We need a differential case for the transaxle of a small front-wheel-drive car, sold bare to gearbox rebuilders who reuse their gears and bearings. Figure on 60,000 a year, leaving us at about 25 dollars each, so every operation counts. We're a foundry with its own machine shop. We have no tools that open out once inside a part, and nobody to set metal inserts in moulds by hand.

What it fits is fixed. Two 32008 taper bearings (40 x 68 x 19) have their back faces 98 mm apart, and 30 mm d8 axle shafts run through them. The ring gear has a 116 mm H7 bore and ten M10 x 1.25 bolts (class 10.9, set to 40 kN) on a 140 mm circle. It seats 18 mm inboard of one bearing's back face; its teeth run at 100 mm radius, with 30° helix and 20° pressure angle. Inside go side gears 66 mm across with 35 mm hubs, their 57 mm washers backing onto faces 60 mm apart. Two 51 mm pinions sit on a 16 mm cross pin, which we can have cut and drilled to suit; their 30 mm washers back onto a 42 mm spherical radius. At the end away from the ring gear goes an 80 mm bore plastic speedometer ring, seated 16 mm inboard of the bearing's back face. It has two opposite 15 mm keys starting 9 mm above its seat, and a 1.2 mm lip centred 12.75 mm above it.

It has to take 2,000 N m peaks at the ring gear without yielding or letting the gear slip, in splashing gearbox oil from -30 to 130 C. Keep it under 4 kg, 150 mm over the ends and 180 mm across. The ring gear may run out 0.05 mm radially at most. A rebuilder must be able to change the gears, and get the bearings off with an ordinary two-claw puller, claws 15 mm wide.

---

**What the torque does to the case**

1. **Load cases.** At 2,000 N m the ring gear's teeth push with 2,000 / 0.1 = 20 kN round the axle. Separating and axial parts raise this to 20 x √(1 + 0.42² + 0.58²) = 24.6 kN. The bearings answer with about 17 kN each. The cross pin's ends bear about 50 mm from the axle, so each pushes its bore with 2,000 / (2 x 0.04975) = 20.1 kN. I estimate the gears' outward thrust at 13.6 kN per side gear and 9.7 kN per pinion.

**One body or two**

2. **One piece, with two opposite windows.** A case split above the cross pin would let the gears in straight. But a joint ring for M8 screws, 115 to 150 mm across and 20 mm thick over both halves, weighs π/4 x (150² - 115²) x 20 mm³ x 7.1 g/cm³ = 1.0 kg. That breaks the 4 kg limit. It also adds two machined faces and a row of screws to a 25 dollar part. One body with windows admits the gears and the oil.

3. **Ductile iron, grade 500-7, sand-cast.** It yields at about 320 MPa, and its graphite helps the shafts and gear hubs that turn directly in the bores. Aluminium is lighter, but between 20 and -30 C a 40 mm aluminium journal shrinks 50 x 11e-6 x 40 = 0.022 mm more than its steel bearing ring. That is most of a 0.034 mm press fit.

**Getting the gears in**

4. **Windows 70 mm wide and 44 mm high.** The width passes a 66 mm side gear. The height is less than a pinion's 51 mm, so pinions go in tilted about 30°, lower teeth first. A 52 mm window would admit them upright. But the sill is already only 1.5 mm above the flange, so the top would rise to 35.5 mm above centre and cut through the side gear seat at 30 mm. At 27.5 mm it stays below the seat.

5. **Dished walls round the pinion seats.** They lead the pinions up to the cross bores at about 20° as the gears are rolled into place.

**Holding the cross pin**

6. **Bosses round the cross bores.** Each bore has about 15 mm of length on the pin, so the mean pressure is 20,100 / (16 x 15) = 84 MPa. The walls between the windows are about 11 mm thick and 75 mm round the arc. With the 16 mm bore taken out, mean shear is 20,100 / (11 x 59) = 31 MPa.

7. **A 5 x 36 mm spring pin, parallel to the axle.** Its 37 mm deep hole crosses one cross bore and ends on a step, so the pin can't be driven past. A 4.2 mm hole goes on out underneath for a punch. A flat pad gives the drill a square start.

**Carrying the ring gear**

8. **A tapped flange, 163 mm across and 13 mm thick.** The bolts enter through the gear. Nuts behind the flange would need a socket about 24 mm across; the bolt centres are 12.5 mm from the body, and the foot's 1.6 mm fillet takes up the 0.5 mm left over. Tapping also saves ten nuts. Friction carries 10 x 40 kN x 0.15 x 0.07 m = 4,200 N m. The flange leaves 6.5 mm of iron outside each hole, and 2.5 mm at the chamfered gear face. Two holes lie square to the cross pin, and fixtures can be pinned in one of them.

9. **A pilot of 116 mm n7, 9 mm high.** Against an H7 gear it is at worst 0.012 mm loose. It is turned in one chucking with the lower journal and the gear face, and must stay within 0.03 mm of position when the journal is ground.

**Bearings, shafts and speedometer ring**

10. **Journals 40 mm p6, 19 mm long.** They are as long as the bearings are wide, which gives 98 + 2 x 19 = 136 mm overall. The 30 mm H8 bores leave a 5 mm wall, and I estimate at least 0.04 mm of shaft play once the bearings squeeze the hubs.

11. **Two reliefs in each bearing shoulder.** Each is 17 mm wide at its root and cuts the shoulder back by nearly 5 mm, with 5 mm of depth behind the ring for a claw.

12. **An 80 mm collar for the speedometer ring.** It has a step to seat on, a 1.5 mm groove for the lip and two cast notches for the keys. The notches line up with the upper reliefs, so with the ring off the claws can come in through them.

**Casting and cutting a closed room**

13. **Walls that feed the hub roots.** The hubs are thick and freeze late. With nobody to set chills, iron must reach them through the walls: the cast floor beside the lower seat is 12 mm thick. The cavity narrows both ways from a waist, so that its core leaves the box along the axle.

14. **Raised side gear seats.** They stand proud of the cast cavity, so a hooked boring bar through the hub can face them without an opening head. Thrust on the lands is 13,600 / (π/4 x (57² - 36.6²)) = 9.1 MPa.

**Making**

- Sand-cast with a core, nominally 2 mm of stock on turned faces; cut off the gates and shot-blast.
- Turn the flange, pilot, lower hub, bore and seat; then turn the other end with the collar and groove. Face each seat before finishing its bore.
- Drill, countersink, back-chamfer and tap the flange holes.
- Mill the pad, then drill the lock hole in a jig pinned in a flange hole. Drill the punch hole from below.
- Drill and ream both cross bores in line from one side.
- Rough the pinion seats with a disc cutter through the windows, then grind both to one sphere with a wheel on an arbor through the cross bores.
- Grind the journals, fillets and shoulders between centres.
- Deburr, wash, measure and oil. Paint would come off in the gearbox oil.

No bought parts ship with the case.

**Assembly by the rebuilder**

1. Wash the case and oil the seats.
2. Pass the side gears and washers through a window and seat them.
3. Tilt the pinions in through opposite windows, mesh them, set their washers behind them and roll them a quarter turn to the cross bores.
4. Push in the cross pin from the pad's side, check backlash and drive in the spring pin.
5. Push on the speedometer ring, then press on the bearings by their inner rings.
6. Warm the ring gear, seat it on the pilot and tighten the bolts crosswise with thread lock.

**Check against the brief**

| Target | Verdict |
|---|---|
| 60,000 a year | Not shown: sand casting and machining in fixtures suit it, but cycle times must be worked out |
| About 25 dollars | Not costed; the single body, tapped flange, and lack of chills and paint serve it; price the iron and each operation before release |
| Under 4 kg | Met, 3.57 kg |
| 150 mm long, 180 mm across | Met, 136 and 163 mm |
| Gear doesn't slip at 2,000 N m | Met by calculation, 4,200 N m, or (400 - 11.5) kN x 0.1 x 0.07 m = 2,720 N m with oily faces and the teeth's axial pull |
| No yielding at 2,000 N m | To be tested |
| Ring gear run-out 0.05 mm | Met on the case's tolerances, 0.030 + 0.012 mm at the pilot and 0.003 mm from the upper journal's position = 0.045 mm; ask the buyer if the limit includes the bearings' and gear's own run-out, and tighten the pilot's position if so |
| Oil, -30 to 130 C | Met: oiled bare iron, with no coating or seal to suffer, and journals that grow within 110 x 1e-6 x 40 = 0.004 mm of their steel bearings |
| Fixed mating parts | Met on the sizes above, with the gear face 18 mm and collar step 16 mm inboard, the groove centred 12.75 mm above that step and 16.5 mm notches from 6.5 mm above it |
| Gears can be changed | To be tested with real gears, since the pinions must go in tilted |
| Two-claw puller | Met for width, 17 mm reliefs for 15 mm claws; the 5 mm of depth is to be tested with a real puller |

Weak spots still open:

- **Lock hole crossing.** I estimate local peaks near 250 MPa here, and near 230 MPa at a journal's root, under yield but with less than 1.5 in hand. Fatigue life isn't worked out and must be before release; both need a load test, and a stronger iron if they fail.
- **Threads.** Countersink and lead-in leave about 9 mm of full thread, less than one bolt diameter. I expect the bolt to break before the iron strips, which a pull test must confirm; otherwise the countersink must shrink.
- **Feeding.** The upper hub's root has nothing to spare, and the feet of the bosses freeze late. Section the first castings at both, and thicken the feeding walls if either is porous.
- **Stock.** It fades out at the edges of the pinion seats, beyond the washers, and grows to over 3 mm at the pilot's root. If the seats don't clean up under the washers, their cast walls must move inward.

design.py (build123d, millimetres) builds the pieces and their assembly, and ends with product, the parts list, where each made piece names the folder of its shop programs. Its other words: order: each copy with the way it comes from, and how far; part_of: the larger machine; yearly: how many are made in a year; spec: the ratings, loads, sizes and flows of such a product; tolerances: datums, sizes and fits that matter, by piece.

FILE: design.py
"""Open differential case for a car's transaxle: one ductile iron casting, machined where it fits."""
from math import cos, radians, sin, sqrt, tan

from build123d import *


# The origin is the centre of the gear set: the axle lies along Z, the cross pin along X, the windows along Y.
STOCK, STOCK_DRAFT = 2, 1.5
DRAFT, POCKET_DRAFT, FLANK = 3, 10, 35
CAST_FILLET, POCKET_FILLET, BLEND = 3, 2, 8
TURNED_FILLET, CHAMFER, EDGE_BREAK = 0.8, 0.8, 0.5

# Hubs, for tapered roller bearings 32008 (ISO 355, 40 x 68 x 19)
END_Z, JOURNAL_D, JOURNAL_L, SHOULDER_D = 68, 40, 19, 53
SHOULDER_Z = END_Z - JOURNAL_L
JOURNAL_PRESS = 0.034  # the middle of ISO 286 p6, for a turning load on a hollow hub
BORE_D, LEAD_L, LEAD_ANGLE = 30, 1.5, 30  # for axle shafts d8, which run free with the bearings pressed on
RELIEF_W, RELIEF_Y, RELIEF_ANGLE = 17, 22.5, 45  # for the claws of a bearing puller

# Collar
COLLAR_D, TROUGH_D, DECK_Z, STEP_Z = 80, 69.5, 44, 33
GROOVE_Z, GROOVE_W = 45, 1.5
GROOVE_D = 78
NOTCH_W, NOTCH_Y, NOTCH_Z = 16.5, 32.5, 39.5
NOTCH_INNER_R, NOTCH_OUTER_R = 1.5, 3.5
BAND_D, LEDGE_Z = 90, 28

# Flange, for the ring gear
FLANGE_D, FLANGE_Z, FLANGE_T = 163, -18, 13
GEAR_FACE_Z, PARTING_Z = FLANGE_Z - FLANGE_T, FLANGE_Z + STOCK
BOLTS, BOLT_CIRCLE, FIRST_BOLT = 10, 140, 18
BOLT_D, BOLT_PITCH = 10, 1.25  # M10 x 1.25, ISO 261
SINK_D, SINK_ANGLE = 12, 60
ENTRY_D, BACK_CHAMFER = 11, 3.5  # the bolts' lead-in and the rim's chamfer on the gear face
PILOT_D, PILOT_Z = 116, -40  # the pilot centres a ring gear bored H7
PILOT_PRESS = 0.04  # the middle of ISO 286 n7; the gear goes on warm

# Body
DOME_R, FOOT_D, FOOT_Z, FOOT_FILLET = 55, 115, -8, 1.6
BOWL_D, KEEL_D = 92, 76  # the bowl feeds the lower hub's root as it freezes
WINDOW_W, WINDOW_TOP, SILL_Z, WINDOW_R, WINDOW_EDGE_R = 70, 27.5, -16.5, 16, 2.5
FACET_Y, FACET_Z, FACET_H, FACET_DRAFT = 39, -10.5, 31, 5  # flats on the windows' edges, where core and mould meet
BOSS_X, BOSS_TOP, BOSS_FILLET = 40, 22.5, 5
BOSS_ROWS = [(FLANGE_Z, 21, 27.5), (-10, 20.5, 26.5), (-2, 20, 25.5),  # height, half depth, half width
             (6, 19.5, 23), (14, 17.5, 16.5), (BOSS_TOP, 15, 9.5)]
SCALLOP_D, SCALLOP_X = 22, 58
PAD_L, PAD_W, PAD_X, PAD_Z = 28, 20, 56.5, 21
LOCK_D, LOCK_X = 5, 50.5  # H12, for a spring pin ISO 8752 5 x 36
LOCK_L, LOCK_ENTRY_D, PUNCH_D, DRILL_POINT = 37, 5.6, 4.2, 118  # the pin stops on a step, and is punched out from below

# Room for bevel gears of 10 and 14 teeth, module 4.4, on 1 mm washers
# The pinions pass the windows tilted 30 degrees, lower teeth first
CAVITY_R, WAIST_Z, CROWN_Z = 44, -6, 31  # the wall over this room feeds the upper hub's root as it freezes
FLOOR_D, FLOOR_Z = 86, -32
SEAT_D, SEAT_Z, COUNTERBORE_D, COUNTERBORE_Z = 58, 30, 35, 44
SEAT_BOSS_D, SEAT_RIM, SEAT_RIM_ANGLE = 61, 1.3, 35  # each seat runs out in a low rim round its washer
PINION_SEAT_R, PINION_WASHER_D = 42, 30  # both seats lie on one sphere
CHEEK_X, CHEEK_R = 39, 150  # the dished walls round them, which lead the pinions on at 20 degrees
CROSS_BORE_D = 16  # H7

# Rating in N m, and what it puts on the cross bores and gear seats in N
PEAK_TORQUE, PINION_THRUST, SIDE_THRUST = 2000, 9700, 13600
PIN_ARM, SEAT_ARM = (PINION_SEAT_R + FOOT_D / 2) / 2, (SEAT_D + COUNTERBORE_D) / 4
PIN_FORCE = 1000 * PEAK_TORQUE / (2 * PIN_ARM)
MESH_R, MESH_Z, HELIX, PRESSURE_ANGLE, BEARING_Z = 100, -35, 30, 20, 53  # ring gear's mesh, bearings' load centres

STANDING = (Align.CENTER, Align.CENTER, Align.MIN)
BOTH_ENDS = (Rot(0, 0, 0), Rot(180, 0, 0))


def slope(angle):
    return tan(radians(angle))


def corners(sketch, *points):
    """The corners of a sketch that lie at these points."""
    return [sketch.vertices().sort_by_distance((*point, 0))[0] for point in points]


def body():
    """Collar, dome, foot and bowl, still solid."""
    top, collar_r = SHOULDER_Z + STOCK, COLLAR_D / 2 + STOCK
    neck_r = collar_r + (top - STEP_Z) * slope(STOCK_DRAFT)
    neck = (neck_r, sqrt(DOME_R**2 - neck_r**2))
    waist = (DOME_R * cos(radians(DRAFT)), DOME_R * sin(radians(DRAFT)))
    foot = (waist[0] + (waist[1] - FOOT_Z) * slope(DRAFT), FOOT_Z)
    toe = (foot[0] + (FOOT_Z - FLANGE_Z + STOCK) * slope(FLANK), FLANGE_Z - STOCK)
    trough, brim = (TROUGH_D / 2, DECK_Z), (TROUGH_D / 2 + (top - DECK_Z) * slope(POCKET_DRAFT), top)
    bowl, keel = (BOWL_D / 2, PILOT_Z), (KEEL_D / 2, -DECK_Z)
    with BuildPart() as part:
        with BuildSketch(Plane.YZ) as profile:
            with BuildLine():
                Polyline(neck, (collar_r, top), brim, trough, (0, DECK_Z), (0, -DECK_Z), keel, bowl,
                         (PILOT_D / 2 + STOCK, PILOT_Z), toe, foot, waist)
                RadiusArc(neck, waist, DOME_R)
            make_face()
            fillet(corners(profile, trough, neck), CAST_FILLET)
            fillet(corners(profile, foot, bowl, keel), BLEND)
        revolve(axis=Axis.Z)
    return part.part


def boss():
    """The swelling round a cross bore, which narrows to a rib for the lock pin."""
    with BuildPart() as part:
        for z, half_depth, half_width in BOSS_ROWS:
            with BuildSketch(Plane((BOSS_X, 0, z))):
                Ellipse(half_depth, half_width, rotation=180)
        loft()
    return part.part


def scallop():
    """The hollow in the dome over a boss."""
    with BuildPart() as part:
        with Locations((SCALLOP_X, 0, BOSS_TOP)):
            Cone(SCALLOP_D / 2, SCALLOP_D / 2 + (STEP_Z - BOSS_TOP) * slope(DRAFT), STEP_Z - BOSS_TOP, align=STANDING)
        fillet(part.edges().sort_by(Axis.Z)[0], POCKET_FILLET)
    return part.part


def notch():
    """A cast keyway in the collar."""
    with BuildPart() as part:
        with Locations((0, NOTCH_Y + NOTCH_W / 2, NOTCH_Z)):
            Box(NOTCH_W, NOTCH_W, END_Z - NOTCH_Z, align=STANDING)
        draft(part.faces().filter_by(Axis.Z, reverse=True), Plane.XY.offset(NOTCH_Z), -POCKET_DRAFT)
        fillet(part.edges(), POCKET_FILLET)
    return part.part


def shoulder():
    """A bearing's shoulder, with two reliefs."""
    radius = SHOULDER_D / 2 + (SHOULDER_Z - DECK_Z) * slope(POCKET_DRAFT)
    depth = radius - RELIEF_Y
    mouth = RELIEF_W / 2 + depth / slope(RELIEF_ANGLE)
    with BuildPart() as part:
        with BuildSketch(Plane.XY.offset(DECK_Z)) as outline:
            Circle(radius)
            with PolarLocations(RELIEF_Y + depth / 2, 2, 90):
                Trapezoid(2 * mouth, depth, RELIEF_ANGLE, rotation=90, mode=Mode.SUBTRACT)
            fillet(outline.vertices().filter_by_position(Axis.X, -mouth, mouth), CAST_FILLET)
        extrude(amount=SHOULDER_Z + STOCK + POCKET_FILLET - DECK_Z)
        draft(part.faces().filter_by(Axis.Z, reverse=True), Plane.XY.offset(DECK_Z), POCKET_DRAFT)
        with BuildSketch(Plane.YZ), Locations((JOURNAL_D / 2 + STOCK - EDGE_BREAK, SHOULDER_Z + STOCK)):
            RectangleRounded(JOURNAL_L, JOURNAL_L, POCKET_FILLET, align=Align.MIN)
        revolve(axis=Axis.Z, mode=Mode.SUBTRACT)
    return part.part


def cavity():
    """The cored room. It narrows both ways from its waist, so that the core leaves its box along Z."""
    seat_r, seat_z = SEAT_BOSS_D / 2 - STOCK * slope(FLANK), SEAT_Z - STOCK
    root_r = SEAT_BOSS_D / 2 - (FLOOR_Z + SEAT_Z) * slope(FLANK)
    crown, root, floor, waist = (SEAT_BOSS_D / 2, CROWN_Z), (root_r, FLOOR_Z), (FLOOR_D / 2, FLOOR_Z), (CAVITY_R, WAIST_Z)
    with BuildPart() as part:
        with BuildSketch(Plane.YZ) as profile:
            with BuildLine():
                wall = Polyline(crown, (seat_r, seat_z), (0, seat_z), (0, -seat_z), (seat_r, -seat_z), root, floor, waist)
                TangentArc(waist, crown, tangent=wall % 1)
            make_face()
            fillet(corners(profile, crown, root), POCKET_FILLET)
            fillet(corners(profile, floor), BLEND)
        revolve(axis=Axis.Z)
        with BuildSketch():
            Rectangle(DOME_R, DOME_R, align=Align.MIN)
            with Locations((CHEEK_X - CHEEK_R, 0)):
                Circle(CHEEK_R, mode=Mode.SUBTRACT)
            mirror(about=Plane.YZ)
        revolve(axis=Axis.X, mode=Mode.SUBTRACT)
        fillet(part.edges(Select.NEW), POCKET_FILLET)
    return part.part


def window():
    """A window's outline, its sides drafted for the core box."""
    height = WINDOW_TOP - SILL_Z
    with BuildSketch(Plane.XZ) as outline:
        with Locations((0, SILL_Z + height / 2)):
            Trapezoid(WINDOW_W + height * slope(STOCK_DRAFT), height, 90 - STOCK_DRAFT)
        fillet(outline.vertices(), WINDOW_R)
    return outline.sketch


def casting():
    """The case with its machining stock."""
    with BuildPart() as part:
        add(body())
        # Cross pin bosses
        with PolarLocations(0, 2):
            add(boss())
        fillet(part.edges(Select.NEW).filter_by(GeomType.BSPLINE), BOSS_FILLET)
        with PolarLocations(0, 2):
            add(scallop(), mode=Mode.SUBTRACT)
        # Keyways and bearing shoulders
        with PolarLocations(0, 2):
            add(notch(), mode=Mode.SUBTRACT)
        rims = part.edges(Select.NEW).filter_by_position(Axis.Z, STEP_Z, SHOULDER_Z)
        inner = rims.filter_by_position(Axis.Y, -TROUGH_D / 2, TROUGH_D / 2)
        fillet(inner, NOTCH_INNER_R)
        fillet(rims - inner, NOTCH_OUTER_R)
        with Locations(*BOTH_ENDS):
            add(shoulder())
        fillet([edge for edge in part.edges(Select.LAST) if abs(edge.center().Z) < DECK_Z + 1], CAST_FILLET)
        # Room and windows
        add(cavity(), mode=Mode.SUBTRACT)
        extrude(window(), amount=FLANGE_D / 2, both=True, mode=Mode.SUBTRACT)
        fillet(part.edges(Select.NEW), WINDOW_EDGE_R)
        with BuildSketch(Plane.YZ):
            with Locations((FACET_Y, FACET_Z)):
                RectangleRounded(FACET_H, FACET_H, BLEND, rotation=FACET_DRAFT, align=Align.MIN)
            mirror(about=Plane.YZ)
        extrude(amount=DOME_R, both=True, mode=Mode.SUBTRACT)
        # Flange and hubs
        rim_r, back = FLANGE_D / 2 + STOCK, GEAR_FACE_Z - STOCK
        with BuildSketch(Plane.YZ):
            Polygon((PILOT_D / 2, back), (rim_r, back), (rim_r + (PARTING_Z - back) * slope(STOCK_DRAFT), PARTING_Z),
                    (FOOT_D / 2 + STOCK, PARTING_Z), align=None)
        revolve(axis=Axis.Z)
        roots = part.edges(Select.NEW).filter_by(GeomType.CIRCLE)
        fillet([edge for edge in roots if edge.radius > PILOT_D / 2 + STOCK], POCKET_FILLET)
        hub_r, hub_l = JOURNAL_D / 2 + STOCK, END_Z + STOCK - DECK_Z
        with Locations(*BOTH_ENDS), Locations((0, 0, DECK_Z)):
            Cone(hub_r, hub_r - hub_l * slope(STOCK_DRAFT), hub_l, align=STANDING)
    return part.part


def turned_outline():
    """All that lathe and grinder leave standing."""
    journal_r, lead = (JOURNAL_D + JOURNAL_PRESS) / 2, LEAD_L * slope(LEAD_ANGLE)
    bore_r, recess_r, pilot_r = BORE_D / 2, COUNTERBORE_D / 2, (PILOT_D + PILOT_PRESS) / 2
    seat = [(SEAT_D / 2 + SEAT_RIM, SEAT_Z - SEAT_RIM * slope(SEAT_RIM_ANGLE)), (SEAT_D / 2, SEAT_Z)]
    upper_hub = [*seat, (recess_r + CHAMFER, SEAT_Z), (recess_r, SEAT_Z + CHAMFER),
                 (recess_r, COUNTERBORE_Z), (bore_r, COUNTERBORE_Z), (bore_r, END_Z - LEAD_L), (bore_r + lead, END_Z),
                 (journal_r - lead, END_Z), (journal_r, END_Z - LEAD_L), (journal_r, SHOULDER_Z)]
    lower_hub = [(r, -z) for r, z in reversed(upper_hub)]
    lip, step = (COLLAR_D / 2, SHOULDER_Z), (COLLAR_D / 2, STEP_Z)
    band = [(BAND_D / 2, STEP_Z), (BAND_D / 2, LEDGE_Z)]
    foot = [(FOOT_D / 2, LEDGE_Z), (FOOT_D / 2, FLANGE_Z)]
    rim = [(FLANGE_D / 2, FLANGE_Z), (FLANGE_D / 2, GEAR_FACE_Z)]
    pilot = [(pilot_r, GEAR_FACE_Z), (pilot_r, PILOT_Z + LEAD_L), (pilot_r - LEAD_L - PILOT_Z - SHOULDER_Z, -SHOULDER_Z)]
    with BuildPart() as part:
        with BuildSketch(Plane.YZ) as profile:
            Polygon(*upper_hub, lip, step, *band, *foot, *rim, *pilot, *lower_hub, align=None)
            fillet(corners(profile, upper_hub[-1], step, band[1], pilot[0], lower_hub[0]), TURNED_FILLET)
            fillet(corners(profile, foot[1]), FOOT_FILLET)
            chamfer(corners(profile, rim[0]), CHAMFER)
            chamfer(corners(profile, rim[1]), BACK_CHAMFER)
            chamfer(corners(profile, lip), EDGE_BREAK)
            with Locations((GROOVE_D / 2, GROOVE_Z)):
                Rectangle(COLLAR_D - GROOVE_D, GROOVE_W, align=Align.MIN, mode=Mode.SUBTRACT)
        revolve(axis=Axis.Z)
    return part.part


def make_case():
    with BuildPart() as case:
        add(casting())
        add(turned_outline(), mode=Mode.INTERSECT)
        # Spherical pinion seats and cross bores
        with BuildSketch():
            Circle(PINION_SEAT_R)
            Rectangle(FOOT_D, SEAT_Z - STOCK, align=(Align.CENTER, Align.MIN), mode=Mode.INTERSECT)
        revolve(axis=Axis.X, mode=Mode.SUBTRACT)
        with Locations(Location((FOOT_D / 2 + CHAMFER, 0, 0), (0, 90, 0))):
            CounterSinkHole(CROSS_BORE_D / 2, CROSS_BORE_D / 2 + 2 * CHAMFER, counter_sink_angle=90)
        # Lock pin pad and hole
        with BuildSketch(Plane((PAD_X, 0, PAD_Z))):
            SlotOverall(PAD_L, PAD_W, rotation=90)
        extrude(amount=STEP_Z - PAD_Z, mode=Mode.SUBTRACT)
        with Locations((LOCK_X, 0, PAD_Z - LOCK_L)):
            CounterSinkHole(PUNCH_D / 2, LOCK_D / 2, counter_sink_angle=DRILL_POINT)
        with Locations((LOCK_X, 0, PAD_Z)):
            CounterSinkHole(PUNCH_D / 2, LOCK_ENTRY_D / 2, LOCK_D, counter_sink_angle=90)
        # Tapped holes for the ring gear bolts
        with Locations((0, 0, FLANGE_Z)), PolarLocations(BOLT_CIRCLE / 2, BOLTS, FIRST_BOLT):
            CounterSinkHole(BOLT_D / 2, SINK_D / 2, counter_sink_angle=SINK_ANGLE)
        chamfer(case.edges(Select.LAST).group_by(Axis.Z)[0], (ENTRY_D - BOLT_D) / 2)
    return case.part


def mesh_loads():
    """The ring gear's tooth force over a window, and both bearings' reactions to it."""
    mesh, teeth = Vector(0, MESH_R, MESH_Z), Vector(1, -slope(PRESSURE_ANGLE) / cos(radians(HELIX)), slope(HELIX))
    force = teeth * 1000 * PEAK_TORQUE / MESH_R
    lower = Vector(0, 0, -1).cross((mesh - (0, 0, BEARING_Z)).cross(force)) / (2 * BEARING_Z)
    return [(force, mesh), (lower, Vector(0, 0, -BEARING_Z)), (-force - lower, Vector(0, 0, BEARING_Z))]


def gear_loads(side):
    """What cross pin, pinion and side gear put on one side of the case."""
    return [(Vector(0, PIN_FORCE, 0) * side, Vector(PIN_ARM, CROSS_BORE_D / 2, 0) * side),
            (Vector(PINION_THRUST, 0, 0) * side, Vector(PINION_SEAT_R, 0, 0) * side),
            (Vector(0, 0, SIDE_THRUST) * side, Vector(0, 0, SEAT_Z) * side)]


if __name__ == "__main__":
    assembly = Compound(children=[
        Location((0, 0, END_Z)) * make_case(),  # Case-1
    ])

product = {
    "name": "Differential case",
    "yearly": 60000,
    "part_of": "car transaxle",
    "pieces": {"Case": {"folder": "case", "material": "ductile iron", "finish": "steel"}},
    "order": [{"put": ["Case-1"]}],
    "spec": {
        "size": [FLANGE_D, FLANGE_D, 2 * END_Z], "grams": 3570, "celsius": [-30, 130], "rpm": 1800,
        "use": "vehicle",  # shut in gearbox oil, never in the weather
        "mates": [["Case-1", f"PCD {BOLT_CIRCLE}"], ["Case-1", f"M{BOLT_D}x{BOLT_PITCH}"]],
        "loads": [{"on": "Case-1", "newtons": round(force.length), "way": [*force.normalized()], "at": [*(at + (0, 0, END_Z))]}
                  for force, at in mesh_loads() + gear_loads(1) + gear_loads(-1)]},
    "tolerances": {"Case": {
        "general": "ISO 2768-mK",
        "datums": [[BOLT_CIRCLE / 2, 0, GEAR_FACE_Z], [JOURNAL_D / 2, 0, JOURNAL_L / 2 - END_Z],  # gear face, lower journal
                   [0, BOLT_CIRCLE / 2, FLANGE_Z - FLANGE_T / 2]],  # the flange hole that fixtures are pinned in
        "features": [
            {"at": [PILOT_D / 2, 0, (PILOT_Z + GEAR_FACE_Z) / 2], "size": "js7", "position": 0.03, "ra": 1.6},  # as drawn, 116 n7
            {"at": [COLLAR_D / 2, 0, NOTCH_Z], "size": "js9", "position": 0.1},
            {"at": [GROOVE_D / 2, 0, GROOVE_Z + GROOVE_W / 2], "size": "js11"},
            {"at": [LOCK_X, 0, PAD_Z - LOCK_D], "size": "H12", "position": 0.2},
            *({"at": [hole.position.X, hole.position.Y, FLANGE_Z - FLANGE_T / 2], "position": 0.2}
              for hole in PolarLocations(BOLT_CIRCLE / 2, BOLTS, FIRST_BOLT)),
            *(feature for side in (1, -1) for feature in (
                {"at": [JOURNAL_D / 2, 0, side * BEARING_Z], "size": "js6", "position": 0.02, "ra": 0.8},  # as drawn, 40 p6
                {"at": [(JOURNAL_D + SHOULDER_D) / 4, 0, side * SHOULDER_Z], "place": 0.02, "runout": 0.01, "ra": 0.8},
                {"at": [BORE_D / 2, 0, side * BEARING_Z], "size": "H8", "position": 0.05, "ra": 1.6},
                {"at": [COUNTERBORE_D / 2, 0, side * (SEAT_Z + COUNTERBORE_Z) / 2], "size": "H8", "position": 0.05, "ra": 1.6},
                {"at": [SEAT_ARM, 0, side * SEAT_Z], "place": 0.05, "ra": 1.6},
                {"at": [side * PIN_ARM, CROSS_BORE_D / 2, 0], "size": "H7", "position": 0.1})),
            # Both pinion seats: the size of their one sphere, and its centre to the point where axle and cross pin meet
            *({"at": [side * sqrt(PINION_SEAT_R**2 - (PINION_WASHER_D / 2) ** 2), PINION_WASHER_D / 2, 0],
               "size": [-0.018, 0.018], "position": 0.1, "ra": 1.6} for side in (1, -1))]}},
}
